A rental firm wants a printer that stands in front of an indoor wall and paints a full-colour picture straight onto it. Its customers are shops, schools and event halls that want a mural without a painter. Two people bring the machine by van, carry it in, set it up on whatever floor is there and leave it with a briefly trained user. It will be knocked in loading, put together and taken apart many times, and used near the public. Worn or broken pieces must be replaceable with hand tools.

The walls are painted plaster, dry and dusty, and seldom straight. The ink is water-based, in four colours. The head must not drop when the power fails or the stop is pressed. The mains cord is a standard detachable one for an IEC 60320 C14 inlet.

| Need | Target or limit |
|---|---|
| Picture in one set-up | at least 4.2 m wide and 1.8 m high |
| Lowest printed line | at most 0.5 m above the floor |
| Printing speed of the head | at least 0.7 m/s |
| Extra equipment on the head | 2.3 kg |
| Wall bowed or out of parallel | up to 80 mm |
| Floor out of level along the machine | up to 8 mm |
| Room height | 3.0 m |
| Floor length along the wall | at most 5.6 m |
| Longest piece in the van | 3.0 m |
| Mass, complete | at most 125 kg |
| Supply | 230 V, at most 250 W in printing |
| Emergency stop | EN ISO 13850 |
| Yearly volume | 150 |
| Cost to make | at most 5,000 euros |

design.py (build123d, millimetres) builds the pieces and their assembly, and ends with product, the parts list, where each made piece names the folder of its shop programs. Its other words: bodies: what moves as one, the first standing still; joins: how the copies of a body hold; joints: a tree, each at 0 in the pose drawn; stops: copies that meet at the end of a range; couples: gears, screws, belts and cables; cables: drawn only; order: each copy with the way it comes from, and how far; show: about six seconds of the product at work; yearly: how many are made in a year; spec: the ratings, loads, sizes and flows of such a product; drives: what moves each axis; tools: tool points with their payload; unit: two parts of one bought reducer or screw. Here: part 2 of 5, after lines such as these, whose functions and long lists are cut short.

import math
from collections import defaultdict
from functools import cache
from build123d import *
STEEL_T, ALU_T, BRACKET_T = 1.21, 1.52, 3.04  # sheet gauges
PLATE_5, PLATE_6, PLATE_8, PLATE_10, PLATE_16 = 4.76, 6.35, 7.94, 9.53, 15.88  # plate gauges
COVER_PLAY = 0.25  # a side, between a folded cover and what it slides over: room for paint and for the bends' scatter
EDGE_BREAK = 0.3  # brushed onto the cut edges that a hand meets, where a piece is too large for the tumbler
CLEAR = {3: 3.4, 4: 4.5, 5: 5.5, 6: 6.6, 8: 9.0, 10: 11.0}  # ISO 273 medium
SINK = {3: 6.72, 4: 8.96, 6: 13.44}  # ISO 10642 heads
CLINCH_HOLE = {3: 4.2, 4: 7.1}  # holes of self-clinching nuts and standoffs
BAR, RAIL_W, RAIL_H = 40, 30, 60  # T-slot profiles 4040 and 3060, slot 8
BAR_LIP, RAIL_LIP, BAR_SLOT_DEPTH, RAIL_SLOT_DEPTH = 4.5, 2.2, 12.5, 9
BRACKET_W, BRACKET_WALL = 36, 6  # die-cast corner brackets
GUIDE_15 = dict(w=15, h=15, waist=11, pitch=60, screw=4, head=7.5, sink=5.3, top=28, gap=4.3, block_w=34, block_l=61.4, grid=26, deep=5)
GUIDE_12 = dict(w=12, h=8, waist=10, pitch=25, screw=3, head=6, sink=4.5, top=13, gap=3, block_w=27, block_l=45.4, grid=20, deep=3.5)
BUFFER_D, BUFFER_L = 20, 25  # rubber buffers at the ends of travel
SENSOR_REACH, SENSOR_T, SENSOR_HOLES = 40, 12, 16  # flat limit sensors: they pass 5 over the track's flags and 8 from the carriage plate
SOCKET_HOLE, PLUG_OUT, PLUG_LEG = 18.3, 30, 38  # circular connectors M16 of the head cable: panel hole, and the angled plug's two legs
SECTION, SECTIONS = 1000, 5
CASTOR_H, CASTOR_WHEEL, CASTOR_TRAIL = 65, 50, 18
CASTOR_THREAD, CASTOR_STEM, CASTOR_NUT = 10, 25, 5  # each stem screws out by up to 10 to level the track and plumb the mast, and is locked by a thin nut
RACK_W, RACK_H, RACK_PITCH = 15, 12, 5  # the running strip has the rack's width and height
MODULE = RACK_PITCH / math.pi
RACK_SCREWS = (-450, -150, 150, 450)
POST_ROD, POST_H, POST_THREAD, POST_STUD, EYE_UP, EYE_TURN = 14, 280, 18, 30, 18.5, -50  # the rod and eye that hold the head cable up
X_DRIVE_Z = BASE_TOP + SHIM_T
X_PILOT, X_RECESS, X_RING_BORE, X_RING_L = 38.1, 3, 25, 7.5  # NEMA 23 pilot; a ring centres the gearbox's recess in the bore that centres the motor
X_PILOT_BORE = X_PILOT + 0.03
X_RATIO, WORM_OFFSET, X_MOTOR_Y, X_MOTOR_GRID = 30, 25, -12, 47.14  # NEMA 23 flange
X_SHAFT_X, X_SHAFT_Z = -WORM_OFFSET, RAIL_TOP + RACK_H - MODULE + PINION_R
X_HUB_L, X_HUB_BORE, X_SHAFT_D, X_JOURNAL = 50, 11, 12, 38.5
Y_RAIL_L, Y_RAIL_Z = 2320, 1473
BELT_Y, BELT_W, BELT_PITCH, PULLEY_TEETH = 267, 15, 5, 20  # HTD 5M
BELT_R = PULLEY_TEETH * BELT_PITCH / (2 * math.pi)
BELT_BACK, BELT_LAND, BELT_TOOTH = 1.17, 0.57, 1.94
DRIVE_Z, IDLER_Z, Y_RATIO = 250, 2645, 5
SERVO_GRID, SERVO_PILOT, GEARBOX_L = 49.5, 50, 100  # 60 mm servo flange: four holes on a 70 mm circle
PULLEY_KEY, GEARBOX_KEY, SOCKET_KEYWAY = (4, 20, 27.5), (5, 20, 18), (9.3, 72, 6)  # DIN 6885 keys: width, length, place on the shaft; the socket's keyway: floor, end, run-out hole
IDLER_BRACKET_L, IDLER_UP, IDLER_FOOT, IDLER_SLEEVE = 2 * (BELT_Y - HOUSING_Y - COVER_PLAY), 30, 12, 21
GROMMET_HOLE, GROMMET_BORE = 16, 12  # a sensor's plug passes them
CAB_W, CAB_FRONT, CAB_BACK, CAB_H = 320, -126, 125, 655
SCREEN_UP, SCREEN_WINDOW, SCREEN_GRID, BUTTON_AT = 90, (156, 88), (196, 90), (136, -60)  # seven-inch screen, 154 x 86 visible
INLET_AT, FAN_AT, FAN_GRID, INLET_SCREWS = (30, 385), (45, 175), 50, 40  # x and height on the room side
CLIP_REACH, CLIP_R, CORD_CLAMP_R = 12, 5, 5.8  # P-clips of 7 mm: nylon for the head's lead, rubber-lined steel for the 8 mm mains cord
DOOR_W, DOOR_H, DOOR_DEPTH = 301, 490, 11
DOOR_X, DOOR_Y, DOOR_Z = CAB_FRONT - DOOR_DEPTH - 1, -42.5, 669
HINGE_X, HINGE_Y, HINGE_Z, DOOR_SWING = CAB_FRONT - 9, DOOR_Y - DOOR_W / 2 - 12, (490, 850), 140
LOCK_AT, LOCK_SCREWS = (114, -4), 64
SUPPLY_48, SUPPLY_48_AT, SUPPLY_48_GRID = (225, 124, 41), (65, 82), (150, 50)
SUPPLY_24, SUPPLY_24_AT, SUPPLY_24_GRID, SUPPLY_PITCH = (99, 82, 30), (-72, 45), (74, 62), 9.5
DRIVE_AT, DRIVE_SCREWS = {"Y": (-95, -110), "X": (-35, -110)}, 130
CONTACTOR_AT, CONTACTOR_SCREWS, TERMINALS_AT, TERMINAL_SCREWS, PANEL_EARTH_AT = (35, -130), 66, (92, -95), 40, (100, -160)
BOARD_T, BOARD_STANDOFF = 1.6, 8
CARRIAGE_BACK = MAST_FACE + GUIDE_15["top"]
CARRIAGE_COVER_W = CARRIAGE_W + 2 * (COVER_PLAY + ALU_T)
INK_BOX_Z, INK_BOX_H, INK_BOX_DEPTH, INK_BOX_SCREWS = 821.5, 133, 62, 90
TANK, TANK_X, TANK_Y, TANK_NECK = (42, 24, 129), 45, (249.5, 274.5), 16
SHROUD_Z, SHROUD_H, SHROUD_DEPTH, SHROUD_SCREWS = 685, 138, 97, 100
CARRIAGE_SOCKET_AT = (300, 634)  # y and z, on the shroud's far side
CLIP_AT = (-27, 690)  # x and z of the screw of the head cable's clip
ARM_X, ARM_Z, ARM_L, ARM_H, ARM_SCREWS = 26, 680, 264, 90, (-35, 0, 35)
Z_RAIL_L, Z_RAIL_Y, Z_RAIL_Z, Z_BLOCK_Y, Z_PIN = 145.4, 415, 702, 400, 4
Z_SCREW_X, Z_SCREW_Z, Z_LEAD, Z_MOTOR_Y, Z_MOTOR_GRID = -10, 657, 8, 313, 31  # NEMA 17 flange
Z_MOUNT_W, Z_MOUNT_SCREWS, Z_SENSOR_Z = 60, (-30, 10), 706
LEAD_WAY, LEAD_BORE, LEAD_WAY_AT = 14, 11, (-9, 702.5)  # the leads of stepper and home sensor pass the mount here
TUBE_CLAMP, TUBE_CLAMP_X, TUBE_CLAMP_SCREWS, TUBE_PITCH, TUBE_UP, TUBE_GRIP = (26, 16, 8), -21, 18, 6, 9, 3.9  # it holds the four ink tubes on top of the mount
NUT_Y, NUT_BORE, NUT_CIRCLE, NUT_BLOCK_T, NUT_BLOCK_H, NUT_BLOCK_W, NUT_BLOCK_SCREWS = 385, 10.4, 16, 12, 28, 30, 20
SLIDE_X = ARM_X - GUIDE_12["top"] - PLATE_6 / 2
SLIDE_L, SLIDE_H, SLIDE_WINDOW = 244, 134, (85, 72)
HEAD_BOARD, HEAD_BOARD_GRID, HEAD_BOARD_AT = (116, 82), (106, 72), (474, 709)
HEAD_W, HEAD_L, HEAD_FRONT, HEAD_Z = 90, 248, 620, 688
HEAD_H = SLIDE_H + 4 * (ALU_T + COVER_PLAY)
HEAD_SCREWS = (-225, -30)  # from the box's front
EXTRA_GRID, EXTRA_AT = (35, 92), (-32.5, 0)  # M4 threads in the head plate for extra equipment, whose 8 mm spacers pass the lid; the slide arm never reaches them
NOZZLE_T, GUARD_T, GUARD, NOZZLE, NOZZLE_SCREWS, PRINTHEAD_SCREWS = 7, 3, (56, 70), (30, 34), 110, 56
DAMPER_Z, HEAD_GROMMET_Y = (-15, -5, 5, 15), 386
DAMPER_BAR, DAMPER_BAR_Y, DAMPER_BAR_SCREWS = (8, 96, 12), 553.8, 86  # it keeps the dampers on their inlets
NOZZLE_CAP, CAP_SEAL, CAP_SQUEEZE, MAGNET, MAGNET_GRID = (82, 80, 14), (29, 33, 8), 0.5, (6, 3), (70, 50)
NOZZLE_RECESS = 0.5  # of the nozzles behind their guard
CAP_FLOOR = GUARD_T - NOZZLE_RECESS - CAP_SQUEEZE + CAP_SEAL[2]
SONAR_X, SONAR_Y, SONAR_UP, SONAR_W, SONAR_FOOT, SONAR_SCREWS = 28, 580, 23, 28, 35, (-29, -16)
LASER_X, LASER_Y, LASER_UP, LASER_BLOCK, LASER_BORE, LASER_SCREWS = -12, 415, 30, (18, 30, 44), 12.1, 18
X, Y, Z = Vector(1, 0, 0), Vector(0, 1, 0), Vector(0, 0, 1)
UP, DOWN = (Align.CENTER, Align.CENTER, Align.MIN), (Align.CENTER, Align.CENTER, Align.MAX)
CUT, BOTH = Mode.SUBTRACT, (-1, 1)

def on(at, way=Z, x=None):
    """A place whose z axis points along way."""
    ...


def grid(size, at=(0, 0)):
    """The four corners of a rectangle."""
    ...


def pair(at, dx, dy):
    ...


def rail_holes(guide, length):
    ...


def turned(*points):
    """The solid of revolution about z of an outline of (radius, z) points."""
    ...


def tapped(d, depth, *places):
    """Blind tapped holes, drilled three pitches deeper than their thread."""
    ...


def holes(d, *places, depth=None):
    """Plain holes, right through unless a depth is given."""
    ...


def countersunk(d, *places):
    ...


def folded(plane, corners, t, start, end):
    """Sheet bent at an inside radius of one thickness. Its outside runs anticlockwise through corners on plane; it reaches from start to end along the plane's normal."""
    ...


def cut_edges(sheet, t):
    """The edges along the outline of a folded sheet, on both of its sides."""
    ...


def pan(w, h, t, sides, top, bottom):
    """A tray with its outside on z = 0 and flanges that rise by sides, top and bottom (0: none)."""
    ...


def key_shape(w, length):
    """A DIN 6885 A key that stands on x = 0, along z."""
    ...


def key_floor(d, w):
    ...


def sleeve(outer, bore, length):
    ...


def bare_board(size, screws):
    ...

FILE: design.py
@cache
def make_stepper_mount():
    motor = (ARM_X - Z_SCREW_X, Z_SCREW_Z - ARM_Z)
    with BuildPart() as mount:
        Box(Z_MOUNT_W, ARM_H, PLATE_8, align=(Align.MIN, Align.CENTER, Align.MIN))
        holes(22.3, motor)  # NEMA 17 pilot 22
        holes(CLEAR[3], *grid([Z_MOTOR_GRID] * 2, motor))
        holes(8, (ARM_X - SLIDE_X, Z_SENSOR_Z - ARM_Z))  # M8 x 1
        holes(4, (ARM_X - CLIP_AT[0], CLIP_AT[1] - ARM_Z))
        holes(LEAD_WAY, (ARM_X - LEAD_WAY_AT[0], LEAD_WAY_AT[1] - ARM_Z))
        tapped(3, 10, *[on((ARM_X - TUBE_CLAMP_X + s * TUBE_CLAMP_SCREWS / 2, ARM_H / 2, PLATE_8 / 2), Y) for s in BOTH])
        tapped(4, 10, *[on((0, z, PLATE_8 / 2), -X) for z in Z_MOUNT_SCREWS])
    return mount.part


@cache
def make_tube_clamp():  # its holes grip the 4 mm tubes
    with BuildPart() as clamp:
        Box(*TUBE_CLAMP, align=(Align.CENTER, Align.MIN, Align.CENTER))
        holes(TUBE_GRIP, *grid([TUBE_PITCH] * 2, (0, TUBE_UP)))
        holes(CLEAR[3], *[on((s * TUBE_CLAMP_SCREWS / 2, 0, 0), Y) for s in BOTH])
    return clamp.part


@cache
def make_ink_box():
    front, depth = CARRIAGE_BACK + INK_BOX_DEPTH, INK_BOX_DEPTH - PLATE_8 - 0.5
    with BuildPart() as box:
        add(pan(CARRIAGE_COVER_W, INK_BOX_H, ALU_T, INK_BOX_DEPTH, depth, depth))
        for side, width in ((1, TANK_NECK + 0.6), (-1, 8)):  # slots for the necks above and the outlets below, and for the belt
            with BuildSketch(Plane.XZ.offset(-side * INK_BOX_H / 2)):
                with Locations((0, INK_BOX_DEPTH)):
                    RectangleRounded(44, 2 * (BELT_Y + 11 - CARRIAGE_BACK), 3)
                    with GridLocations(2 * TANK_X, 1, 2, 1):
                        SlotCenterToCenter(2 * (TANK_Y[1] - CARRIAGE_BACK), width, rotation=90)
            extrude(amount=side * ALU_T, mode=CUT)
        with BuildSketch():  # level windows
            with GridLocations(2 * TANK_X, 1, 2, 1):
                SlotOverall(90, 8, rotation=90)
        extrude(amount=ALU_T, mode=CUT)
        holes(CLEAR[3], *[on((0, s * INK_BOX_SCREWS / 2, front - CARRIAGE_BACK - PLATE_8 / 2), X) for s in BOTH])
    return box.part


@cache
def make_slide_shroud():
    with BuildPart() as shroud:
        add(pan(CARRIAGE_COVER_W, SHROUD_H, ALU_T, SHROUD_DEPTH, SHROUD_DEPTH - INK_BOX_DEPTH - 1, 0))
        with BuildSketch():  # the arm, the lead screw, tubes and leads pass here
            with Locations((-2, 2)):
                RectangleRounded(92, 114, 5)
        extrude(amount=ALU_T, mode=CUT)
        holes(CLEAR[3], *[on((0, s * SHROUD_SCREWS / 2, SHROUD_DEPTH - PLATE_8 / 2), X) for s in BOTH])
        holes(SOCKET_HOLE, on((CARRIAGE_COVER_W / 2, CARRIAGE_SOCKET_AT[1] - SHROUD_Z, CARRIAGE_BACK + SHROUD_DEPTH - CARRIAGE_SOCKET_AT[0]), X), depth=ALU_T)
    return shroud.part


# ================================================================ head
@cache
def make_head_plate():  # from the middle of its front edge
    with BuildPart() as plate:
        with BuildSketch():
            Rectangle(SLIDE_L, SLIDE_H, align=(Align.MAX, Align.CENTER))
            RectangleRounded(2 * SLIDE_WINDOW[0], SLIDE_WINDOW[1], 6, mode=CUT)
        extrude(amount=PLATE_6 / 2, both=True)
        holes(CLEAR[3], *grid([GUIDE_12["grid"]] * 2, (Z_BLOCK_Y - HEAD_FRONT, Z_RAIL_Z - HEAD_Z)))
        holes(CLEAR[3], *pair((NUT_Y + NUT_BLOCK_T / 2 - HEAD_FRONT, Z_SCREW_Z - HEAD_Z), 0, NUT_BLOCK_SCREWS))
        holes(3, *grid(HEAD_BOARD_GRID, (HEAD_BOARD_AT[0] - HEAD_FRONT, HEAD_BOARD_AT[1] - HEAD_Z)))
        holes(3, *pair((DAMPER_BAR_Y - HEAD_FRONT, 0), 0, DAMPER_BAR_SCREWS))
        holes(4, *grid(EXTRA_GRID, EXTRA_AT))
        tapped(3, 8, *[on((x, s * SLIDE_H / 2, 0), Y * s) for s in BOTH for x in HEAD_SCREWS])
        tapped(3, 7, *[on((0, s * NOZZLE_SCREWS / 2, 0), X) for s in BOTH])
    return plate.part


def nut_holes():
    return grid([NUT_CIRCLE * math.sin(math.radians(45))] * 2)


@cache
def make_nut_block():
    reach = SLIDE_X - PLATE_6 / 2 - Z_SCREW_X
    with BuildPart() as block:
        with Locations((reach, 0)):
            Box(NUT_BLOCK_W, NUT_BLOCK_H, NUT_BLOCK_T, align=(Align.MAX, Align.CENTER, Align.MAX))
        holes(NUT_BORE, (0, 0))
        holes(3, *nut_holes())
        tapped(3, 7, *[on((reach, s * NUT_BLOCK_SCREWS / 2, -NUT_BLOCK_T / 2), X) for s in BOTH])
    return block.part


@cache
def make_nozzle_plate():  # seen from the wall
    with BuildPart() as plate:
        with BuildSketch():
            RectangleRounded(HEAD_W, HEAD_H, 3)
        extrude(amount=NOZZLE_T)
        with BuildSketch(Plane.XY.offset(NOZZLE_T)):  # the guard round the nozzles
            RectangleRounded(*GUARD, 4)
        extrude(amount=GUARD_T)
        with BuildSketch():
            RectangleRounded(NOZZLE[0] + 0.4, NOZZLE[1] + 0.4, 3.5)
        extrude(amount=NOZZLE_T + GUARD_T, mode=CUT)
        holes(3, *pair((0, 0), 0, PRINTHEAD_SCREWS))
        countersunk(3, *[(-SLIDE_X, s * NOZZLE_SCREWS / 2, NOZZLE_T) for s in BOTH])
        holes(MAGNET[0] + 0.1, *[(x, y, NOZZLE_T) for x, y in grid(MAGNET_GRID)], depth=MAGNET[1])
    return plate.part


@cache
def make_damper_bar():
    with BuildPart() as bar:
        Box(*DAMPER_BAR, align=UP)
        holes(CLEAR[3], *pair((0, 0), 0, DAMPER_BAR_SCREWS))
    return bar.part


@cache
def make_nozzle_cap():  # it fits over the guard, and its magnets press the seal on the nozzle face
    with BuildPart() as cap:
        with BuildSketch():
            RectangleRounded(*NOZZLE_CAP[:2], 6)
        extrude(amount=NOZZLE_CAP[2])
        chamfer(cap.edges().group_by(Axis.Z)[-1], 1.5)
        with BuildSketch():
            RectangleRounded(GUARD[0] + 0.6, GUARD[1] + 0.6, 4)
        extrude(amount=GUARD_T + 0.5, mode=CUT)
        with BuildSketch():
            RectangleRounded(*CAP_SEAL[:2], 3)
        extrude(amount=CAP_FLOOR, mode=CUT)
        holes(8, (0, 0))
        holes(MAGNET[0] + 0.2, *[on((x, y, 0), -Z) for x, y in grid(MAGNET_GRID)], depth=MAGNET[1])
    return cap.part


@cache
def make_head_cover(brushed=True):  # from the middle of the box's front
    a, b = HEAD_W / 2, HEAD_H / 2
    with BuildPart() as cover:
        add(folded(Plane.XZ, [(a - 2, b), (-a, b), (-a, -b), (a - 2, -b)], ALU_T, 0, HEAD_L))
        if brushed:
            chamfer(cut_edges(cover, ALU_T), EDGE_BREAK)
        holes(CLEAR[3], *[(SLIDE_X, y) for y in HEAD_SCREWS])
        for s in BOTH:
            holes(CLINCH_HOLE[3], *[on((s * SONAR_X, SONAR_Y - HEAD_FRONT + y, s * b), Z * s) for y in SONAR_SCREWS], depth=ALU_T)
        holes(CLEAR[3], *[(x, y, b) for x, y in pair((LASER_X, LASER_Y - HEAD_FRONT), 0, LASER_SCREWS)], depth=ALU_T)
        holes(GROMMET_HOLE, *[on((x, HEAD_GROMMET_Y - HEAD_FRONT, s * b), Z * s) for s, x in ((1, LASER_X), (-1, -SONAR_X))], depth=ALU_T)  # for the sensors' leads
    return cover.part


@cache
def make_head_lid():
    a, b = HEAD_W / 2, HEAD_H / 2 - ALU_T - COVER_PLAY
    with BuildPart() as lid:
        add(folded(Plane.XZ, [(2, -b), (a, -b), (a, b), (2, b)], ALU_T, 0, HEAD_L))
        holes(CLEAR[3], *[(SLIDE_X, y) for y in HEAD_SCREWS])
        holes(CLEAR[8], *[on((a, y, z), X) for y, z in grid(EXTRA_GRID, EXTRA_AT)], depth=ALU_T)
        with BuildSketch(Plane.XY.offset(b)):  # room for the upper sensor's nuts
            with Locations((0, SONAR_Y - HEAD_FRONT + sum(SONAR_SCREWS) / 2)):
                RectangleRounded(2 * (SONAR_X + 5), 26, 3)
        extrude(amount=-ALU_T, mode=CUT)
    return lid.part


@cache
def make_sensor_bracket():  # for an M18 x 1 barrel
    with BuildPart() as bracket:
        add(folded(Plane.YZ, [(-SONAR_FOOT, 0), (0, 0), (0, SONAR_UP + SONAR_W / 2)], BRACKET_T, -SONAR_W / 2, SONAR_W / 2))
        fillet(bracket.edges().filter_by(Axis.Y).group_by(Axis.Z)[-1], 10)
        holes(18.4, on((0, 0, SONAR_UP), Y))
        holes(CLEAR[3], *[(0, y) for y in SONAR_SCREWS])
    return bracket.part


@cache
def make_laser_block():  # along the beam, for a 12 mm barrel
    w, length, h = LASER_BLOCK
    with BuildPart() as block:
        with BuildSketch():
            with Locations((0, -LASER_UP)):
                Rectangle(w, h, align=(Align.CENTER, Align.MIN))
        extrude(amount=length / 2, both=True)
        holes(LASER_BORE, (0, 0))
        holes(4, on((0, h - LASER_UP, 0), Y), depth=h - LASER_UP)
        tapped(3, 8, *[on((0, -LASER_UP, s * LASER_SCREWS / 2), -Y) for s in BOTH])
    return block.part


@cache
def make_head_board():
    return bare_board(HEAD_BOARD, HEAD_BOARD_GRID)


# ================================================================ standard parts
HEADS = {  # head diameter, head height, key
    "ISO4762": {3: (5.5, 3, 2.5), 4: (7, 4, 3), 5: (8.5, 5, 4), 6: (10, 6, 5), 8: (13, 8, 6)},
    "ISO7380": {3: (5.7, 1.65, 2), 4: (7.6, 2.2, 2.5), 5: (9.5, 2.75, 3), 6: (10.5, 3.3, 4), 8: (14, 4.4, 5)},
    "ISO10642": {3: (SINK[3], 0, 2), 4: (SINK[4], 0, 2.5), 6: (SINK[6], 0, 4)},
    "ISO4026": {4: (4, 0, 2), 5: (5, 0, 2.5), 6: (6, 0, 3), 8: (8, 0, 4)},
}


def hexagon(flats, z0, z1, mode=Mode.ADD):
    add(Solid.extrude(Face(Wire.make_polygon([(X * (flats / math.sqrt(3))).rotate(Axis.Z, 60 * k) + Z * z0 for k in range(6)])), Z * (z1 - z0)), mode=mode)


def block(x, y, z, mode=Mode.ADD):
    """A box between the limits x, y and z."""
    add(Solid.make_box(x[1] - x[0], y[1] - y[0], z[1] - z[0], Plane(origin=(x[0], y[0], z[0]))), mode=mode)


def rod(d, z0, z1, mode=Mode.ADD, at=(0, 0)):
    add(Solid.make_cylinder(d / 2, z1 - z0, Plane(origin=(*at, z0))), mode=mode)


@cache
def make_screw(standard, d, length):
    head, high, key = HEADS[standard][d]
    r, h = d / 2, head / 2
    top = {
        "ISO4762": [(r, 0), (h, 0), (h, 0.9 * high), (h - 0.1 * high, high)],
        "ISO7380": [(r, 0), (h, 0), (h, 0.15 * high), (0.85 * h, 0.55 * high), (0.6 * key, high)],
        "ISO10642": [(r, r - h), (h, 0)],
        "ISO4026": [(r, 0)],
    }[standard]
    with BuildPart() as screw:
        add(turned((0, -length), (0.8 * r, -length), (r, 0.2 * r - length), *top, (0, high)))
        hexagon(key, high - 0.5 * d, high, CUT)
    return screw.part


@cache
def make_nut(d, flats, high):
    with BuildPart() as nut:
        hexagon(flats, 0, high)
        rod(d, 0, high, CUT)
    return nut.part


@cache
def make_square_nut():  # DIN 562 M10
    with BuildPart() as nut:
        Box(17, 17, 5, align=DOWN)
        holes(CASTOR_THREAD, (0, 0))
    return nut.part


@cache
def make_pin(d, length, edge):
    """A dowel or a disc magnet."""
    return turned((0, 0), (d / 2 - edge, 0), (d / 2, edge), (d / 2, length - edge), (d / 2 - edge, length), (0, length))


@cache
def make_spring_washer():  # DIN 127 B M4, pressed flat
    with BuildPart() as washer:
        add(sleeve(7.6, 4.1, 0.9))
        block((0, 4), (-0.15, 0.15), (0, 0.9), CUT)
    return washer.part


@cache
def make_eye_bolt():  # DIN 580 M8
    with BuildPart() as bolt:
        add(turned((0, -13), (4, -13), (4, 0), (10, 0), (10, 3), (7, 6), (0, 6)))
        with Locations(on((0, 0, EYE_UP), Y)):
            Torus(14, 4)
    return bolt.part


@cache
def make_ring(outer, bore, high):
    """A washer, or one ring of a bearing."""
    return sleeve(outer, bore, high)


@cache
def make_slot_nut(d, length, width, thick, bevel, neck):
    with BuildPart() as nut:
        Box(length, width, thick, align=DOWN)
        chamfer(nut.edges().filter_by(Axis.X).group_by(Axis.Z)[0], bevel)
        Box(length, 7.8, neck, align=UP)
        holes(d, (0, 0))
    return nut.part


@cache
def make_sprung_nut(d):  # its ball presses on the slot's floor, so that it stays put in an upright
    with BuildPart() as nut:
        add(make_slot_nut(d, *SLOT_NUTS[BAR_LIP, 8][1:]))
        with Locations((7.5, 0, BAR_LIP - BAR_SLOT_DEPTH + 2)):
            Sphere(2)
    return nut.part


@cache
def make_clinch_nut():
    return turned((1.5, -0.9), (2.1, -0.9), (2.1, 0), (3.15, 0), (3.15, 1.5), (1.5, 1.5))


@cache
def make_board_standoff():
    with BuildPart() as standoff:
        hexagon(5.5, 0, BOARD_STANDOFF)
        rod(3, -6, 0)
        rod(3, BOARD_STANDOFF - 6, BOARD_STANDOFF, CUT)
    return standoff.part


@cache
def make_stop_pin():  # ISO 8752, as fitted
    with BuildPart() as pin:
        add(turned((1.2, 0), (1.6, 0), (2, -0.75), (2, -17.25), (1.6, -18), (1.2, -18)))
        block((-0.24, 0.24), (-2, 0), (-18, 0), CUT)
    return pin.part


@cache
def make_key(w, length):
    return key_shape(w, length)


@cache
def make_circlip():
    with BuildPart() as clip:
        rod(33.7, 0, 1.2)
        rod(28.5, 0, 1.2, CUT, at=(0.8, 0))
        block((10, 18), (-3, 3), (0, 1.2), CUT)
    return clip.part


@cache
def make_corner_bracket(leg, screw):  # one leg along x, one along z, a web at each side
    with BuildPart() as bracket:
        with BuildSketch(Plane.XZ):
            Polygon((0, 0), (leg, 0), (leg, BRACKET_WALL), (BRACKET_WALL, leg), (0, leg), align=None)
        extrude(amount=BRACKET_W / 2, both=True)
        block((BRACKET_WALL, leg), (3.5 - BRACKET_W / 2, BRACKET_W / 2 - 3.5), (BRACKET_WALL, leg), CUT)
        holes(CLEAR[6], (screw, 0), on((0, 0, screw), X))
    return bracket.part


@cache
def make_end_cap():
    with BuildPart() as cap:
        with BuildSketch():
            RectangleRounded(BAR, BAR, 2)
        extrude(amount=3)
        with GridLocations(30, 30, 2, 2):
            Box(6.56, 6.56, 8, align=DOWN)
    return cap.part


@cache
def make_buffer():
    return turned((0, -10), (3, -10), (3, 0), (BUFFER_D / 2, 0), (BUFFER_D / 2, BUFFER_L - 1), (BUFFER_D / 2 - 1, BUFFER_L), (0, BUFFER_L))


@cache
def make_castor_fork():
    axle = (CASTOR_TRAIL, CASTOR_WHEEL / 2 - CASTOR_H)
    with BuildPart() as fork:
        rod(CASTOR_THREAD, -CASTOR_NUT, CASTOR_STEM - CASTOR_NUT)
        rod(34, -9, -CASTOR_NUT)
        for side in BOTH:
            with BuildSketch(Plane.XZ.offset(12 * side)):
                Polygon((-13, -7), (axle[0] - 7, axle[1] - 3), (axle[0] + 7, axle[1] - 3), (axle[0] + 10, -12), (12, -7), align=None)
                with Locations(axle):
                    Circle(7.6)
            extrude(amount=1, both=True)
        with BuildSketch(Plane.XZ):  # brake pedal
            Polygon((10, -8), (10, -11), (34, -13), (54, -25), (55, -22), (35, -10), align=None)
        extrude(amount=11, both=True)
        with Locations(on((axle[0], 0, axle[1]), Y)):
            Cylinder(3, 31)
    return fork.part


@cache
def make_castor_wheel():
    r = CASTOR_WHEEL / 2
    half = [(3.1, 10.8), (7, 10.8), (8, 5), (17, 5), (18, 9), (r - 3, 9), (r, 6)]
    with BuildPart() as wheel:
        with Locations(on((CASTOR_TRAIL, 0, r - CASTOR_H), Y)):
            add(turned(*half, *[(a, -b) for a, b in half[::-1]]))
    return wheel.part


def guide_section(guide, length, play):
    w, n, h = guide["w"] / 2 + play, guide["waist"] / 2 + play, guide["h"]
    half = [(w, -play), (w, 0.45 * h), (n, 0.58 * h), (n, 0.68 * h), (w, 0.8 * h), (w, h + play)]
    with BuildPart() as bar:
        with BuildSketch(Plane.YZ):
            Polygon(*half, *[(-a, b) for a, b in half[::-1]], align=None)
        extrude(amount=length / 2, both=True)
    return bar.part


def guide_rail(guide, length):
    with BuildPart() as rail:
        add(guide_section(guide, length, 0))
        with Locations(*[(x, 0, guide["h"]) for x in rail_holes(guide, length)]):
            CounterBoreHole(guide["screw"] / 2 + 0.25, guide["head"] / 2, guide["sink"], guide["h"])
    return rail.part


def guide_block(guide):
    with BuildPart() as carriage:
        w, length, top = guide["block_w"] / 2, guide["block_l"] / 2, guide["top"]
        block((-0.68 * length, 0.68 * length), (-w, w), (guide["gap"], top))
        block((-length, length), (0.5 - w, w - 0.5), (guide["gap"], top - 0.6))  # end caps with their wipers
        add(guide_section(guide, 2 * length, 0.01), mode=CUT)  # it runs on balls, without play
        for at in grid([guide["grid"]] * 2):
            rod(guide["screw"], top - guide["deep"], top, CUT, at)
    return carriage.part


@cache
def make_track_guide(length):
    return guide_rail(GUIDE_15, length)


@cache
def make_mast_guide():
    return guide_rail(GUIDE_15, Y_RAIL_L)


@cache
def make_head_guide():
    return guide_rail(GUIDE_12, Z_RAIL_L)


@cache
def make_guide_block():
    return guide_block(GUIDE_15)


@cache
def make_head_guide_block():
    return guide_block(GUIDE_12)


@cache
def make_rack():  # circular pitch 5, 20 degrees; it ends in half a gap, so that sections butt
    root, slope = RACK_H - 2.25 * MODULE, math.tan(math.radians(20))
    tip, foot = RACK_PITCH / 4 - MODULE * slope, RACK_PITCH / 4 + 1.25 * MODULE * slope
    middles = [(k + 0.5) * RACK_PITCH - SECTION / 2 for k in range(SECTION // RACK_PITCH)]
    teeth = [(x + dx, z) for x in middles[::-1] for dx, z in ((foot, root), (tip, RACK_H), (-tip, RACK_H), (-foot, root))]
    with BuildPart() as rack:
        with BuildSketch(Plane.XZ):
            Polygon((-SECTION / 2, root), (-SECTION / 2, 0), (SECTION / 2, 0), (SECTION / 2, root), *teeth, align=None)
        extrude(amount=RACK_W / 2, both=True)
        with Locations(*[(x, 0, RACK_H) for x in RACK_SCREWS]):
            CounterBoreHole(CLEAR[4] / 2, 3.8, RACK_H - 4, RACK_H)
    return rack.part


@cache
def make_limit_sensor():
    with BuildPart() as sensor:
        block((-10, SENSOR_REACH), (-13, 13), (0, SENSOR_T))
        fillet(sensor.edges().filter_by(Axis.Z), 2)
        holes(CLEAR[4], *pair((0, 0), 0, SENSOR_HOLES))
    return sensor.part


# ================================================================ motors and reducers
def motor_body(side, screws, notch, z0, z1):
    """A square motor case, notched at the corners for its screws."""
    block((-side / 2, side / 2), (-side / 2, side / 2), (z0, z1))
    for x, y in grid([screws] * 2):
        rod(2 * notch, z0, z1, CUT, (x, y))
        block(sorted((x, 2 * x)), sorted((y - math.copysign(notch, y), 2 * y)), (z0, z1), CUT)
        block(sorted((x - math.copysign(notch, x), 2 * x)), sorted((y, 2 * y)), (z0, z1), CUT)


@cache
def make_x_motor():  # NEMA 23 flange on z = 0
    with BuildPart() as motor:
        with BuildSketch():
            RectangleRounded(57, 57, 4)
        extrude(amount=-5)
        holes(CLEAR[4], *grid([X_MOTOR_GRID] * 2))
        motor_body(57, X_MOTOR_GRID, 4.5, -78, -5)
        rod(46, -96, -78)  # encoder
        rod(X_PILOT, 0, 1.6)
        rod(8.1, -10, 2, CUT)
        rod(30.6, -70, -10, CUT)
    return motor.part


@cache
def make_x_motor_rotor():
    return turned((0, -69.9), (15, -69.9), (15, -10.1), (4, -10.1), (4, 25), (0, 25))


@cache
def make_worm_housing():  # size 025; from the middle of its output, which runs along y
    top = X_DRIVE_Z - X_SHAFT_Z
    with BuildPart() as housing:
        block((-35, WORM_OFFSET + 20), (-21, 21), (-35, top - 9))
        fillet(housing.edges().filter_by(Axis.Y), 8)
        block((WORM_OFFSET - 30, WORM_OFFSET + 30), (-30, 30), (top - 9, top))
        with Locations(on((0, 0, 0), Y)):
            Cylinder(10.05, 50, mode=CUT)
            Cylinder(19.5, 14.2, mode=CUT)
        rod(11.1, -20, 22, CUT, (WORM_OFFSET, 0))
        rod(16.1, 22, top, CUT, (WORM_OFFSET, 0))
        rod(X_PILOT_BORE, top - X_RECESS, top, CUT, (WORM_OFFSET, 0))
        for at in grid([X_MOTOR_GRID] * 2, (WORM_OFFSET, 0)):
            rod(4, top - 9, top, CUT, at)
    return housing.part


@cache
def make_worm():  # with the slit hub that clamps the motor's shaft
    top = X_DRIVE_Z - X_SHAFT_Z
    with BuildPart() as worm:
        add(turned((0, -19.9), (5.5, -19.9), (5.5, 22.1), (8, 22.1), (8, top - 1), (4, top - 1), (4, top - 20), (0, top - 20)))
        block((0, 8), (-0.5, 0.5), (top - 14, top), CUT)
    return worm.part


@cache
def make_worm_wheel():  # with its hollow shaft
    with BuildPart() as wheel:
        rod(20, -X_HUB_L / 2, X_HUB_L / 2)
        rod(38, -7, 7)
        holes(X_HUB_BORE, (0, 0))
        block((0, 7.3), (-2, 2), (-X_HUB_L / 2, X_HUB_L / 2), CUT)
    return wheel.part


@cache
def make_y_motor_flange():
    with BuildPart() as flange:
        with BuildSketch():
            RectangleRounded(60, 60, 4)
        extrude(amount=-12)
        rod(SERVO_PILOT, 0, 3)
        holes(CLEAR[5], *grid([SERVO_GRID] * 2))
        holes(14.1, (0, 0))
    return flange.part


@cache
def make_y_motor_stator():
    with BuildPart() as stator:
        motor_body(60, SERVO_GRID, 5.5, -80, -12)
        rod(32.6, -80, -12, CUT)
        block((30, 42), (-10, 10), (-74, -50))  # power socket
    return stator.part


@cache
def make_y_motor_brake():
    with BuildPart() as brake:
        motor_body(60, SERVO_GRID, 5.5, -114, -80)
        rod(10.1, -114, -80, CUT)
    return brake.part


@cache
def make_y_motor_encoder():
    with BuildPart() as encoder:
        rod(56, -140, -114)
        fillet(encoder.edges().sort_by(Axis.Z)[0], 6)
        block((20, 38), (-8, 8), (-132, -116))  # encoder socket
        rod(10.1, -126, -114, CUT)
    return encoder.part


@cache
def make_y_motor_rotor():
    return turned((0, -125.9), (5, -125.9), (5, -79.9), (16, -79.9), (16, -12.1), (7, -12.1), (7, 30), (0, 30))


@cache
def make_planetary_housing():
    with BuildPart() as housing:
        for z0, z1 in ((-14, 0), (-GEARBOX_L, -62)):
            with BuildSketch(Plane.XY.offset(z0)):
                RectangleRounded(60, 60, 4)
            extrude(amount=z1 - z0)
        rod(59, -62, -14)
        rod(SERVO_PILOT, 0, 3)
        rod(17.1, -12, 3, CUT)
        rod(44, -58, -12, CUT)
        rod(26.1, -GEARBOX_L, -58, CUT)
        rod(SERVO_PILOT + 0.04, -GEARBOX_L, 4 - GEARBOX_L, CUT)
        for at in grid([SERVO_GRID] * 2):
            rod(5, -11, 0, CUT, at)
            rod(5, -GEARBOX_L, 11 - GEARBOX_L, CUT, at)
    return housing.part


@cache
def make_planet_carrier():  # with the output shaft
    with BuildPart() as carrier:
        add(turned((0, 30), (6.5, 30), (7, 29.5), (7, 4), (8.5, 4), (8.5, -12.1), (21, -12.1), (21, -50), (5, -50), (5, -25), (0, -25)))
        add(Rot(0, 0, 90) * Pos(key_floor(14, GEARBOX_KEY[0]), 0, GEARBOX_KEY[2]) * key_shape(*GEARBOX_KEY[:2]), mode=CUT)
    return carrier.part


@cache
def make_sun_shaft():  # with the slit hub that clamps the motor's shaft
    with BuildPart() as shaft:
        add(turned((0, -26), (4.5, -26), (4.5, -56), (15, -56), (15, -57.9), (13, -57.9), (13, -94), (7, -94), (7, -68), (0, -68)))
        block((0, 13), (-0.5, 0.5), (-94, -76), CUT)
    return shaft.part


def toothed_wheel(z):
    """Twenty teeth HTD 5M between two flanges, from z upward."""
    tips = BELT_R - BELT_LAND
    with BuildPart() as wheel:
        with BuildSketch(Plane.XY.offset(z + 1.5)):
            Circle(tips)
            with PolarLocations(tips + 1, PULLEY_TEETH):
                SlotOverall(6.32, 3.25, mode=CUT)
        extrude(amount=17)
        rod(36, z, z + 1.5)
        rod(36, z + 18.5, z + 20)
    return wheel.part


@cache
def make_pulley():
    with BuildPart() as pulley:
        add(toothed_wheel(8))
        rod(26, 0, 8)
        holes(12.03, (0, 0))
        block((0, 7.8), (-2, 2), (0, 28), CUT)  # DIN 6885 keyway
        holes(4, on((13, 0, 4), X), on((0, 13, 4), Y), depth=9)
    return pulley.part


@cache
def make_idler():
    with BuildPart() as idler:
        add(toothed_wheel(-10))
        holes(14.1, (0, 0))
        rod(18.1, -6, 6, CUT)
    return idler.part


@cache
def make_idler_sleeve():  # the inner rings of its two bearings
    h = IDLER_SLEEVE / 2
    return turned((4.02, -h), (7, -h), (7, -5.95), (9, -5.95), (9, 5.95), (7, 5.95), (7, h), (4.02, h))


@cache
def make_belt():  # from the pulley at the origin to the idler on x; its ends butt in the clamp
    span = IDLER_Z - DRIVE_Z
    run = span + math.pi * BELT_R

    def point(s, out):
        turn, s = divmod(s % (2 * run), run)
        bend, r = max(s - span, 0) / BELT_R, BELT_R + out
        x, y = min(s, span) + r * math.sin(bend), r * math.cos(bend)
        return (span - x, -y) if turn else (x, y)

    tooth = ((-1.55, 0), (-0.8, BELT_TOOTH), (0.8, BELT_TOOTH), (1.55, 0))
    inside = [point(k * BELT_PITCH + u, -BELT_LAND - depth) for k in range(round(2 * run / BELT_PITCH)) for u, depth in tooth]
    back = Pos(span / 2, 0) * SlotCenterToCenter(span, 2 * (BELT_R + BELT_BACK))
    with BuildPart() as belt:
        extrude(Face(back.wire(), [Wire.make_polygon(inside)]), BELT_W, dir=Z)
    return belt.part


@cache
def make_z_motor():  # NEMA 17
    with BuildPart() as motor:
        Box(42.3, 42.3, 34, align=DOWN)
        chamfer(motor.edges().filter_by(Axis.Z), 4.5)
        rod(22, 0, 2)
        rod(8.1, -8, 2, CUT)
        rod(22.4, -26, -8, CUT)
        for at in grid([Z_MOTOR_GRID] * 2):
            rod(3, -4.6, 0, CUT, at)
    return motor.part


@cache
def make_lead_screw():  # with its rotor
    return turned((0, -25.9), (11, -25.9), (11, -8.1), (4, -8.1), (4, 151), (3.2, 152), (0, 152))


@cache
def make_lead_nut():
    with BuildPart() as nut:
        rod(10.2, -10, 5)
        rod(22, 0, 3.5)
        holes(8, (0, 0))
        holes(CLEAR[3], *nut_holes())
    return nut.part


# ================================================================ head units
@cache
def make_home_sensor():
    return turned((0, -45), (4, -45), (4, 0), (0, 0))


@cache
def make_sonar():  # its face on z = 0
    return turned((0, -1), (6.5, -1), (7, 0), (9, 0), (9, -65), (7, -67), (7, -95), (4, -100), (0, -100))


@cache
def make_laser():
    return turned((0, 16), (3, 16), (3, 18), (6, 18), (6, -20), (0, -20))


@cache
def make_printhead():  # its flange bears on z = 0
    with BuildPart() as head:
        with BuildSketch():
            RectangleRounded(*NOZZLE, 3.5)
        extrude(amount=NOZZLE_T + GUARD_T - NOZZLE_RECESS)
        block((-20, 20), (-33, 33), (-3, 0))
        block((-20, 20), (-22, 22), (-32, -3))
        holes(CLEAR[3], *pair((0, 0), 0, PRINTHEAD_SCREWS))
        for y in DAMPER_Z:
            rod(3, -40, -32, at=(0, y))
            rod(1.4, -40, -28, CUT, (0, y))
    return head.part


@cache
def make_damper():
    with BuildPart() as damper:
        block((-8, 24), (-4, 4), (-30, 0))
        fillet(damper.edges().filter_by(Axis.Y), 3)
        rod(6, -32, -30, at=(19, 0))
        rod(8, -38, -32, at=(19, 0))  # the union nut that grips the tube
        rod(3, -9, 0, CUT)
        block((-5, 21), (-2, 2), (-27, -9), CUT)
        rod(1.4, -38, -27, CUT, (19, 0))
    return damper.part


@cache
def make_ink_tank():
    w, deep, h = TANK
    with BuildPart() as tank:
        for wall, mode in ((0, Mode.ADD), (1.5, CUT)):
            with BuildSketch(Plane.XY.offset(wall)):
                RectangleRounded(w - 2 * wall, deep - 2 * wall, 4 - wall)
            extrude(amount=h - 2 * wall, mode=mode)
        rod(TANK_NECK, h, h + 12)
        rod(TANK_NECK - 4, h - 2, h + 12, CUT)
        add(turned((0, 0), (1.2, 0), (1.2, -2), (1.6, -2), (1.2, -4), (1.6, -4), (1, -6), (0, -6)))  # barbed outlet
        rod(1.4, -6, 2, CUT)
    return tank.part


@cache
def make_tank_cap():  # with a vent
    return turned((TANK_NECK / 2, 0), (11, 0), (11, 12), (10, 13), (0.5, 13), (0.5, 11), (TANK_NECK / 2, 11))


@cache
def make_cable_clip(reach, r):  # P-clip for a cable that runs along y
    with BuildPart() as clip:
        with BuildSketch(Plane.XZ):
            with Locations((reach, r)):
                Circle(r)
            with Locations((-5, 0)):
                Rectangle(reach + 5, 2.4, align=(Align.MIN, Align.MIN))
            with Locations((reach, r)):
                Circle(r - 1.5, mode=CUT)
        extrude(amount=5, both=True)
        holes(CLEAR[4], (0, 0))
    return clip.part


@cache
def make_cord_clamp_band():  # for a cord that runs along y
    with BuildPart() as band:
        with BuildSketch(Plane.XZ):
            with Locations((-6, 0)):
                Rectangle(CLIP_REACH + 6, 1.6, align=(Align.MIN, Align.MIN))
            with Locations((CLIP_REACH, CORD_CLAMP_R)):
                Circle(CORD_CLAMP_R)
                Circle(CORD_CLAMP_R - 0.8, mode=CUT)
        extrude(amount=6, both=True)
        holes(5.3, (0, 0))
    return band.part

@cache
def make_cord_clamp_liner():  # 1 mm tight on the cord
    with BuildPart() as liner:
        with Locations(on((CLIP_REACH, -6, CORD_CLAMP_R), Y)):
            add(sleeve(2 * (CORD_CLAMP_R - 0.8), 7, 12))
    return liner.part


@cache
def make_ink_shut_off():  # pushed along x, its narrow slot pinches the tube shut
    with BuildPart() as slider:
        with BuildSketch():
            with Locations((5, 0)):
                RectangleRounded(22, 8, 2)
                SlotOverall(14, 1.4, mode=CUT)
            Circle(2, mode=CUT)
        extrude(amount=1, both=True)
    return slider.part


@cache
def make_cap_seal():  # its lip on z = 0; a syringe on its port draws ink through the head
    w, h, deep = CAP_SEAL
    with BuildPart() as seal:
        with BuildSketch():
            RectangleRounded(w, h, 3)
        extrude(amount=deep)
        with BuildSketch():
            RectangleRounded(w - 2, h - 2, 2)
        extrude(amount=deep - 2, mode=CUT)
        rod(7, deep, deep + 10)
        holes(2, (0, 0))
    return seal.part


@cache
def make_head_socket():
    return turned((0, -10), (9, -10), (9, 0), (11, 0), (11, 2), (8, 2), (8, 10), (0, 10))


@cache
def make_head_plug():  # in its socket's coordinates; the cable leaves along x
    with BuildPart() as plug:
        add(turned((0, 10), (8, 10), (8, 3), (9.5, 3), (9.5, 16), (8, 17), (8, PLUG_OUT), (0, PLUG_OUT)))
        with Locations(on((0, 0, PLUG_OUT), X)):
            add(turned((0, -11), (7, -11), (9, -9), (9, PLUG_LEG - 10), (6, PLUG_LEG), (0, PLUG_LEG)))
    return plug.part


@cache
def make_usb_socket():
    with BuildPart() as socket:
        add(turned((0, -24), (11, -24), (11, 0), (13.5, 0), (13.5, 2), (12.5, 3), (0, 3)))
        block((-6.25, 6.25), (-2.55, 2.55), (-6, 3), CUT)  # USB type A
        block((-5.55, 5.55), (0.1, 1.9), (-6, 2.5))
    return socket.part


# ================================================================ cabinet units
def power_supply(size, screws, d):
    length, w, h = size
    with BuildPart() as supply:
        Box(length, w, h, align=UP)
        block((length / 2 - 16, length / 2), (2 - w / 2, w / 2 - 2), (16, h), CUT)  # the terminal row stands in this step
        with Locations((length / 2 - 8, 0, 16)):
            with GridLocations(1, SUPPLY_PITCH, 1, 7):
                Cylinder(3, 2, align=UP)
        with Locations((-8, 0, h)):
            with GridLocations(10, 1, int(length / 10) - 3, 1):
                Box(3, w - 20, 1, align=DOWN, mode=CUT)
        for at in grid(screws):
            rod(d, 0, 4, CUT, at)
    return supply.part


@cache
def make_drive_supply():
    return power_supply(SUPPLY_48, SUPPLY_48_GRID, 4)


@cache
def make_control_supply():
    return power_supply(SUPPLY_24, SUPPLY_24_GRID, 3)


@cache
def make_servo_drive():
    with BuildPart() as drive:
        block((-20, 20), (-71, 71), (0, 3))
        block((-20, 20), (-58, 58), (3, 76))
        for z in range(10, 70, 8):  # cooling ribs
            block((12, 20), (-58, 58), (z, z + 5), CUT)
        for y0, y1 in ((-52, -16), (-10, 14), (20, 52)):  # plugs: power and motor, encoder, control
            block((-12, 2), (y0, y1), (76, 88))
        holes(CLEAR[4], *pair((0, 0), 0, DRIVE_SCREWS))
    return drive.part


@cache
def make_contactor():
    with BuildPart() as contactor:
        block((-22, 22), (-39, 39), (0, 4))
        block((-22, 22), (-28, 28), (4, 42))
        block((-22, 22), (-14, 14), (42, 57))
        with Locations((0, 0, 42)):
            with GridLocations(10, 42, 4, 2):
                Cylinder(3, 2, align=UP)
        holes(CLEAR[4], *pair((0, 0), 0, CONTACTOR_SCREWS))
    return contactor.part


@cache
def make_ring_terminal():
    with BuildPart() as terminal:
        rod(8, 0, 0.8)
        block((0, 8), (-2, 2), (0, 0.8))
        block((8, 16), (-2.5, 2.5), (0, 5))
        holes(4.3, (0, 0))
    return terminal.part


@cache
def make_earth_stud():
    return turned((0, 0), (6, 0), (6, 0.8), (2, 0.8), (2, 8), (0, 8))


@cache
def make_touch_screen():  # its glass on z = 0
    ears = STEEL_T - 8
    with BuildPart() as screen:
        block((-86, 86), (-54, 54), (-24, 0))
        block((-103, 103), (-50, 50), (ears - 1.5, ears))
        holes(CLEAR[3], *grid(SCREEN_GRID))
    return screen.part


@cache
def make_fan_frame():
    with BuildPart() as frame:
        with BuildSketch():
            RectangleRounded(60, 60, 4)
            Circle(28.5, mode=CUT)
        extrude(amount=25)
        rod(26, 22, 25)
        rod(3, 6, 22)
        block((-29, 29), (-1.5, 1.5), (22, 25))
        block((-1.5, 1.5), (-29, 29), (22, 25))
        holes(4.3, *grid([FAN_GRID] * 2))
    return frame.part


@cache
def make_fan_rotor():
    with BuildPart() as rotor:
        rod(26, 3, 21.8)
        for k in range(7):
            with Locations(Rot(0, 0, 360 / 7 * k) * Location((19, 0, 12), (40, 0, 0))):
                Box(15, 1, 17)
        rod(3.05, 6, 22, CUT)
    return rotor.part


@cache
def make_fan_guard():
    with BuildPart() as guard:
        with BuildSketch():
            RectangleRounded(60, 60, 5)
        extrude(amount=2.5)
        add(turned((0, 2.5), (29, 2.5), (27, 9), (0, 9)))
        with BuildSketch():
            for r in (25, 19, 13):
                Circle(r)
                Circle(r - 3, mode=CUT)
            Rectangle(60, 3, mode=CUT)
            Rectangle(3, 60, mode=CUT)
        extrude(amount=9, mode=CUT)
        holes(CLEAR[4], *grid([FAN_GRID] * 2))
    return guard.part


@cache
def make_cable_gland(d, flats, high, bore):  # its rubber insert closes on the cable
    with BuildPart() as gland:
        hexagon(flats, 0, 3.5)
        add(turned((0, -8), (d / 2, -8), (d / 2, 6), (flats / 2 - 0.2, 6), (flats / 2 - 0.2, high - 6), (flats / 2 - 2.5, high), (0, high)))
        holes(bore, (0, 0))
    return gland.part


@cache
def make_grommet(hole, bore, t):
    r, lip = hole / 2, hole / 2 + 2
    return turned((bore / 2, -1.5), (lip, -1.5), (lip, 0), (r, 0), (r, t), (r + 1, t), (r, t + 1.5), (bore / 2, t + 1.5))


@cache
def make_hinge_pin_half():
    with BuildPart() as half:
        rod(8, -25, 0)
        block((0, CAB_FRONT - HINGE_X), (-2.5, 2.5), (-25, 0))
        rod(5, 0, 20)
    return half.part


@cache
def make_hinge_socket_half():
    with BuildPart() as half:
        rod(8, 0, 25)
        block((-2.5, 2.5), (0, DOOR_Y - DOOR_W / 2 - HINGE_Y), (0, 25))
        rod(5.1, 0, 22, CUT)
    return half.part


@cache
def make_lock_body():
    with BuildPart() as lock:
        with BuildSketch():
            SlotOverall(86, 24, rotation=90)
        extrude(amount=7)
        fillet(lock.edges().group_by(Axis.Z)[-1], 2)
        rod(18, -12, 0)
        holes(12.1, (0, 0))
        for at in pair((0, 0), 0, LOCK_SCREWS):
            rod(4, 0, 5.6, CUT, at)
    return lock.part


@cache
def make_lock_knob():
    with BuildPart() as knob:
        rod(12, -13.3, 7.1)
        with BuildSketch(Plane.XY.offset(7.1)):
            SlotOverall(44, 13, rotation=90)
        extrude(amount=5)
        block((-4, 4), (-4, 4), (-15.2, -13.3))
        rod(4, -15.2, -6, CUT)
    return knob.part


@cache
def make_lock_tongue():
    with BuildPart() as tongue:
        with BuildSketch():
            with Locations((8.25, 0)):
                RectangleRounded(34.5, 16, 4)
            Rectangle(8.05, 8.05, mode=CUT)
        extrude(amount=2)
    return tongue.part


# ================================================================ catalogue switches and terminals
TERMINAL_STRIP_POLES, TERMINAL_STRIP_PITCH, TERMINAL_STRIP_L = 6, 10, 59
TERMINAL_STRIP_W = 19  # width, along the wires
TERMINAL_STRIP_H = 15.5  # height
TERMINAL_STRIP_HOLE = 3.2  # fixing hole between poles
TERMINAL_STRIP_TUBE = 5.4  # brass tube diameter
TERMINAL_STRIP_BORE = 3.5  # wire hole
TERMINAL_STRIP_SCREW = 3  # clamp screw thread
TERMINAL_STRIP_HEAD = 4.8  # clamp screw's head, slotted, held in its shaft
TERMINAL_STRIP_SY = 4.8  # screws from the middle, along the wires


def make_terminal_strip_housing():
    mid = 1.2 + TERMINAL_STRIP_TUBE / 2
    with BuildPart() as housing:
        with BuildSketch():
            Rectangle(TERMINAL_STRIP_L - 2, TERMINAL_STRIP_HOLE + 2.4)  # the web that joins the poles
        extrude(amount=2.5)
        with GridLocations(TERMINAL_STRIP_PITCH, 1, TERMINAL_STRIP_POLES, 1):
            Box(TERMINAL_STRIP_PITCH - 1, TERMINAL_STRIP_W, mid + TERMINAL_STRIP_TUBE / 2 + 0.8, align=UP)
            with Locations((0, -TERMINAL_STRIP_SY), (0, TERMINAL_STRIP_SY)):
                Cylinder(TERMINAL_STRIP_HEAD / 2 + 1.05, TERMINAL_STRIP_H, align=UP)
        with GridLocations(TERMINAL_STRIP_PITCH, 1, TERMINAL_STRIP_POLES - 1, 1):
            Cylinder(TERMINAL_STRIP_HOLE / 2, 3 * TERMINAL_STRIP_H, mode=CUT)  # for the fixing screws, whose heads sit between the towers
        with GridLocations(TERMINAL_STRIP_PITCH, 1, TERMINAL_STRIP_POLES, 1):
            with Locations(Location((0, 0, mid), (90, 0, 0))):
                Cylinder(TERMINAL_STRIP_TUBE / 2 + 0.03, TERMINAL_STRIP_W + 1, mode=CUT)
            with Locations((0, -TERMINAL_STRIP_SY, mid), (0, TERMINAL_STRIP_SY, mid)):
                Cylinder(TERMINAL_STRIP_SCREW / 2 + 0.5, TERMINAL_STRIP_H, align=UP, mode=CUT)
            with Locations((0, -TERMINAL_STRIP_SY, mid + TERMINAL_STRIP_TUBE / 2), (0, TERMINAL_STRIP_SY, mid + TERMINAL_STRIP_TUBE / 2)):
                Cylinder(TERMINAL_STRIP_HEAD / 2 + 0.25, TERMINAL_STRIP_H, align=UP, mode=CUT)  # room for the head to come down
    return housing.part


def make_terminal_strip_tubes():
    with BuildPart() as tubes:
        with GridLocations(TERMINAL_STRIP_PITCH, 1, TERMINAL_STRIP_POLES, 1):
            with Locations(Location((0, 0, 1.2 + TERMINAL_STRIP_TUBE / 2), (90, 0, 0))):
                Cylinder(TERMINAL_STRIP_TUBE / 2, TERMINAL_STRIP_W - 4)
                Cylinder(TERMINAL_STRIP_BORE / 2, TERMINAL_STRIP_W, mode=CUT)
            with Locations((0, -TERMINAL_STRIP_SY, 1.2 + TERMINAL_STRIP_TUBE / 2), (0, TERMINAL_STRIP_SY, 1.2 + TERMINAL_STRIP_TUBE / 2)):
                Cylinder(TERMINAL_STRIP_SCREW / 2 + 0.03, TERMINAL_STRIP_H, align=UP, mode=CUT)
    return tubes.part


def make_terminal_strip_screws():
    tip = 1.2 + TERMINAL_STRIP_TUBE / 2 + TERMINAL_STRIP_BORE / 2
    with BuildPart() as screws:
        with GridLocations(TERMINAL_STRIP_PITCH, 1, TERMINAL_STRIP_POLES, 1):
            with Locations((0, -TERMINAL_STRIP_SY, tip), (0, TERMINAL_STRIP_SY, tip)):
                Cylinder(TERMINAL_STRIP_SCREW / 2, TERMINAL_STRIP_H - 1.5 - tip, align=UP)
            with Locations((0, -TERMINAL_STRIP_SY, TERMINAL_STRIP_H - 1.5), (0, TERMINAL_STRIP_SY, TERMINAL_STRIP_H - 1.5)):
                Cylinder(TERMINAL_STRIP_HEAD / 2, 0.7 * TERMINAL_STRIP_SCREW, align=DOWN)
                Box(TERMINAL_STRIP_HEAD + 1, 0.8, 1.8, mode=CUT)
    return screws.part


EMERGENCY_STOP_D = 22  # threaded body in the hole
EMERGENCY_STOP_COLLAR = 29.5  # collar diameter
EMERGENCY_STOP_COLLAR_H = 11  # collar height
EMERGENCY_STOP_HEAD = 40  # mushroom head diameter
EMERGENCY_STOP_HEAD_H = 19  # head height
EMERGENCY_STOP_RISE = 39  # head's top above the panel
EMERGENCY_STOP_TRAVEL = 5  # travel to the latch
EMERGENCY_STOP_PANEL = 2  # panel thickness that it is drawn for
EMERGENCY_STOP_MAX_PANEL = 5  # thickest panel
EMERGENCY_STOP_NUT = 29  # fixing ring diameter
EMERGENCY_STOP_NUT_H = 6  # fixing ring height
EMERGENCY_STOP_DEEP = 47  # depth behind the panel's front
EMERGENCY_STOP_BLOCK_W = 10  # width of one contact block
EMERGENCY_STOP_BLOCK_L = 38  # length of the contact blocks
EMERGENCY_STOP_BLOCKS = 2  # contact blocks side by side
EMERGENCY_STOP_SCREW = 5.5  # head of a terminal screw, turned from behind


def make_emergency_stop_body():
    with BuildPart() as body:
        Cylinder(EMERGENCY_STOP_COLLAR / 2, EMERGENCY_STOP_COLLAR_H, align=UP)
        fillet(body.edges().group_by(Axis.Z)[-1], 1.2)
        Cylinder(EMERGENCY_STOP_D / 2, EMERGENCY_STOP_MAX_PANEL + EMERGENCY_STOP_NUT_H + 2, rotation=(180, 0, 0), align=UP)
        with Locations((0, 0, EMERGENCY_STOP_COLLAR_H)):
            Cylinder(0.41 * EMERGENCY_STOP_D + 0.15, 2 * EMERGENCY_STOP_TRAVEL + 2, mode=CUT)  # the head's stem slides here
    return body.part


def make_emergency_stop_head():
    with BuildPart() as head:
        with Locations((0, 0, EMERGENCY_STOP_RISE - EMERGENCY_STOP_HEAD_H / 2)):
            Cylinder(EMERGENCY_STOP_HEAD / 2, EMERGENCY_STOP_HEAD_H)
        fillet(head.edges().group_by(Axis.Z)[-1], 0.5 * EMERGENCY_STOP_HEAD_H)
        fillet(head.edges().group_by(Axis.Z)[0], 1.5)
        with Locations((0, 0, EMERGENCY_STOP_COLLAR_H - 0.8)):
            Cylinder(0.41 * EMERGENCY_STOP_D, EMERGENCY_STOP_RISE - EMERGENCY_STOP_COLLAR_H - 2, align=UP)
        with BuildSketch(Plane.XY.offset(EMERGENCY_STOP_RISE)):  # arrows that show the way to turn
            for a in (0, 120, 240):
                SlotArc(CenterArc((0, 0), 0.19 * EMERGENCY_STOP_HEAD, a, 60), 0.035 * EMERGENCY_STOP_HEAD)
                with Locations(Location((0.19 * EMERGENCY_STOP_HEAD * math.cos(math.radians(a)), 0.19 * EMERGENCY_STOP_HEAD * math.sin(math.radians(a)), 0), (0, 0, a + 30))):
                    RegularPolygon(0.07 * EMERGENCY_STOP_HEAD, 3)
        extrude(amount=-0.7, mode=CUT)
    return head.part


def make_emergency_stop_nut():
    with BuildPart() as nut:
        with Locations((0, 0, -EMERGENCY_STOP_PANEL - EMERGENCY_STOP_NUT_H / 2)):
            Cylinder(EMERGENCY_STOP_NUT / 2, EMERGENCY_STOP_NUT_H)
            with PolarLocations(EMERGENCY_STOP_NUT / 2, 12):
                Cylinder(0.05 * EMERGENCY_STOP_NUT, EMERGENCY_STOP_NUT_H, mode=CUT)
            Cylinder(EMERGENCY_STOP_D / 2, EMERGENCY_STOP_NUT_H, mode=CUT)
    return nut.part


def make_emergency_stop_contacts():
    top = -EMERGENCY_STOP_MAX_PANEL - EMERGENCY_STOP_NUT_H - 2
    with BuildPart() as contacts:
        with Locations((0, 0, top - 3)):
            Box(EMERGENCY_STOP_COLLAR, EMERGENCY_STOP_COLLAR, 6)  # coupling on the body's end
        fillet(contacts.edges().filter_by(Axis.Z), 2)
        with Locations((0, 0, (top - 6 - EMERGENCY_STOP_DEEP) / 2)):
            with GridLocations(EMERGENCY_STOP_BLOCK_W, 0, EMERGENCY_STOP_BLOCKS, 1):
                Box(EMERGENCY_STOP_BLOCK_W - 0.3, EMERGENCY_STOP_BLOCK_L, EMERGENCY_STOP_DEEP + top - 6)
        with GridLocations(EMERGENCY_STOP_BLOCK_W, EMERGENCY_STOP_BLOCK_L, EMERGENCY_STOP_BLOCKS, 2):
            with Locations((0, 0, 8 - EMERGENCY_STOP_DEEP)):
                Box(4.5, 12, 4.5, mode=CUT)  # the wire goes in at the block's end
        with GridLocations(EMERGENCY_STOP_BLOCK_W, EMERGENCY_STOP_BLOCK_L - 10, EMERGENCY_STOP_BLOCKS, 2):
            with Locations((0, 0, -EMERGENCY_STOP_DEEP)):
                Cylinder(EMERGENCY_STOP_SCREW / 2 + 0.5, 6, mode=CUT)
            with Locations((0, 0, 2.2 - EMERGENCY_STOP_DEEP)):
                Cylinder(EMERGENCY_STOP_SCREW / 2, 2.4)  # terminal screw, sunk
            with Locations((0, 0, 1 - EMERGENCY_STOP_DEEP)):
                Box(EMERGENCY_STOP_SCREW, 1, 1.6, mode=CUT)
    return contacts.part


IEC_INLET_SWITCH_W = 50  # overall width
IEC_INLET_SWITCH_H = 51.5  # overall height
IEC_INLET_SWITCH_CORE = 31  # width of the flange without its screw lugs
IEC_INLET_SWITCH_T = 3  # flange thickness
IEC_INLET_SWITCH_CUT_W = 27.5  # cut-out width
IEC_INLET_SWITCH_CUT_H = 47.5  # cut-out height
IEC_INLET_SWITCH_CUT_R = 2  # largest corner radius of the cut-out
IEC_INLET_SWITCH_SCREWS = [-20, 20]  # screws from the middle, along x
IEC_INLET_SWITCH_SCREW = 3.4  # screw hole, countersunk for M3
IEC_INLET_SWITCH_INLET_Y = -13.5  # middle of the inlet from the middle of the cut-out
IEC_INLET_SWITCH_FUSE_Y = 0.3  # middle of the fuse drawer
IEC_INLET_SWITCH_SWITCH_Y = 14  # middle of the switch
IEC_INLET_SWITCH_TILT = 9  # the rocker's tilt to either side
IEC_INLET_SWITCH_BEHIND = 24  # depth of the body behind the panel's outside
IEC_INLET_SWITCH_TAB = 4.8  # tab width, 0.8 thick
IEC_INLET_SWITCH_TAB_L = 8  # tab length


def make_iec_inlet_switch_inlet():
    floor = IEC_INLET_SWITCH_T - 16.5  # the pins stand on it
    with BuildPart() as inlet:
        with BuildSketch():
            RectangleRounded(IEC_INLET_SWITCH_CORE, IEC_INLET_SWITCH_H, 2)
            for x in IEC_INLET_SWITCH_SCREWS:
                with Locations((x, 0)):
                    Circle(IEC_INLET_SWITCH_W / 2 - abs(x))
            make_hull()
        extrude(amount=IEC_INLET_SWITCH_T)
        with BuildSketch():
            RectangleRounded(IEC_INLET_SWITCH_CUT_W - 0.4, IEC_INLET_SWITCH_CUT_H - 0.4, IEC_INLET_SWITCH_CUT_R + 0.3)
        extrude(amount=-IEC_INLET_SWITCH_BEHIND)
        with BuildSketch(Plane.XY.offset(IEC_INLET_SWITCH_T)):
            with Locations((0, IEC_INLET_SWITCH_INLET_Y)):
                Polygon((-12.3, -8.3), (12.3, -8.3), (12.3, 3.3), (7.3, 8.3), (-7.3, 8.3), (-12.3, 3.3), align=None)
        extrude(amount=-16.5, mode=CUT)
        with Locations((-7, IEC_INLET_SWITCH_INLET_Y - 2, floor - 0.5), (7, IEC_INLET_SWITCH_INLET_Y - 2, floor - 0.5), (0, IEC_INLET_SWITCH_INLET_Y + 2, floor - 0.5)):
            Box(2, 4, 15.5, align=UP)
        with Locations((-7, IEC_INLET_SWITCH_INLET_Y - 2, -IEC_INLET_SWITCH_BEHIND), (7, IEC_INLET_SWITCH_INLET_Y - 2, -IEC_INLET_SWITCH_BEHIND), (0, IEC_INLET_SWITCH_INLET_Y + 2, -IEC_INLET_SWITCH_BEHIND), *[(x, IEC_INLET_SWITCH_SWITCH_Y + y, -IEC_INLET_SWITCH_BEHIND) for x in (-4, 4) for y in (-3.5, 3.5)]):
            Box(0.8, IEC_INLET_SWITCH_TAB, 2 * IEC_INLET_SWITCH_TAB_L)
        with Locations((0, IEC_INLET_SWITCH_SWITCH_Y, IEC_INLET_SWITCH_T)):
            Box(19.2, 13, 18, mode=CUT)  # the rocker's well
        for x in IEC_INLET_SWITCH_SCREWS:
            with Locations((x, 0, IEC_INLET_SWITCH_T)):
                CounterSinkHole(IEC_INLET_SWITCH_SCREW / 2, 3.2)
        with BuildSketch(Plane.XY.offset(IEC_INLET_SWITCH_T)):
            with Locations((0, IEC_INLET_SWITCH_FUSE_Y)):
                Rectangle(24, 8)
                Rectangle(23, 7, mode=CUT)
            with Locations((0, IEC_INLET_SWITCH_FUSE_Y - 3)):
                Rectangle(7, 2)  # notch to pull the drawer out
        extrude(amount=-1.5, mode=CUT)
    return inlet.part


def make_iec_inlet_switch_rocker():
    with BuildPart() as rocker:
        with BuildSketch(Plane.XZ):
            Polygon((-8.8, 3.2), (0, 1.8), (8.8, 3.2), (8.2, -3), (-8.2, -3), align=None)
        extrude(amount=6.3, both=True)
    return rocker.part.moved(Location((0, IEC_INLET_SWITCH_SWITCH_Y, IEC_INLET_SWITCH_T - 1), (0, -IEC_INLET_SWITCH_TILT, 0)))
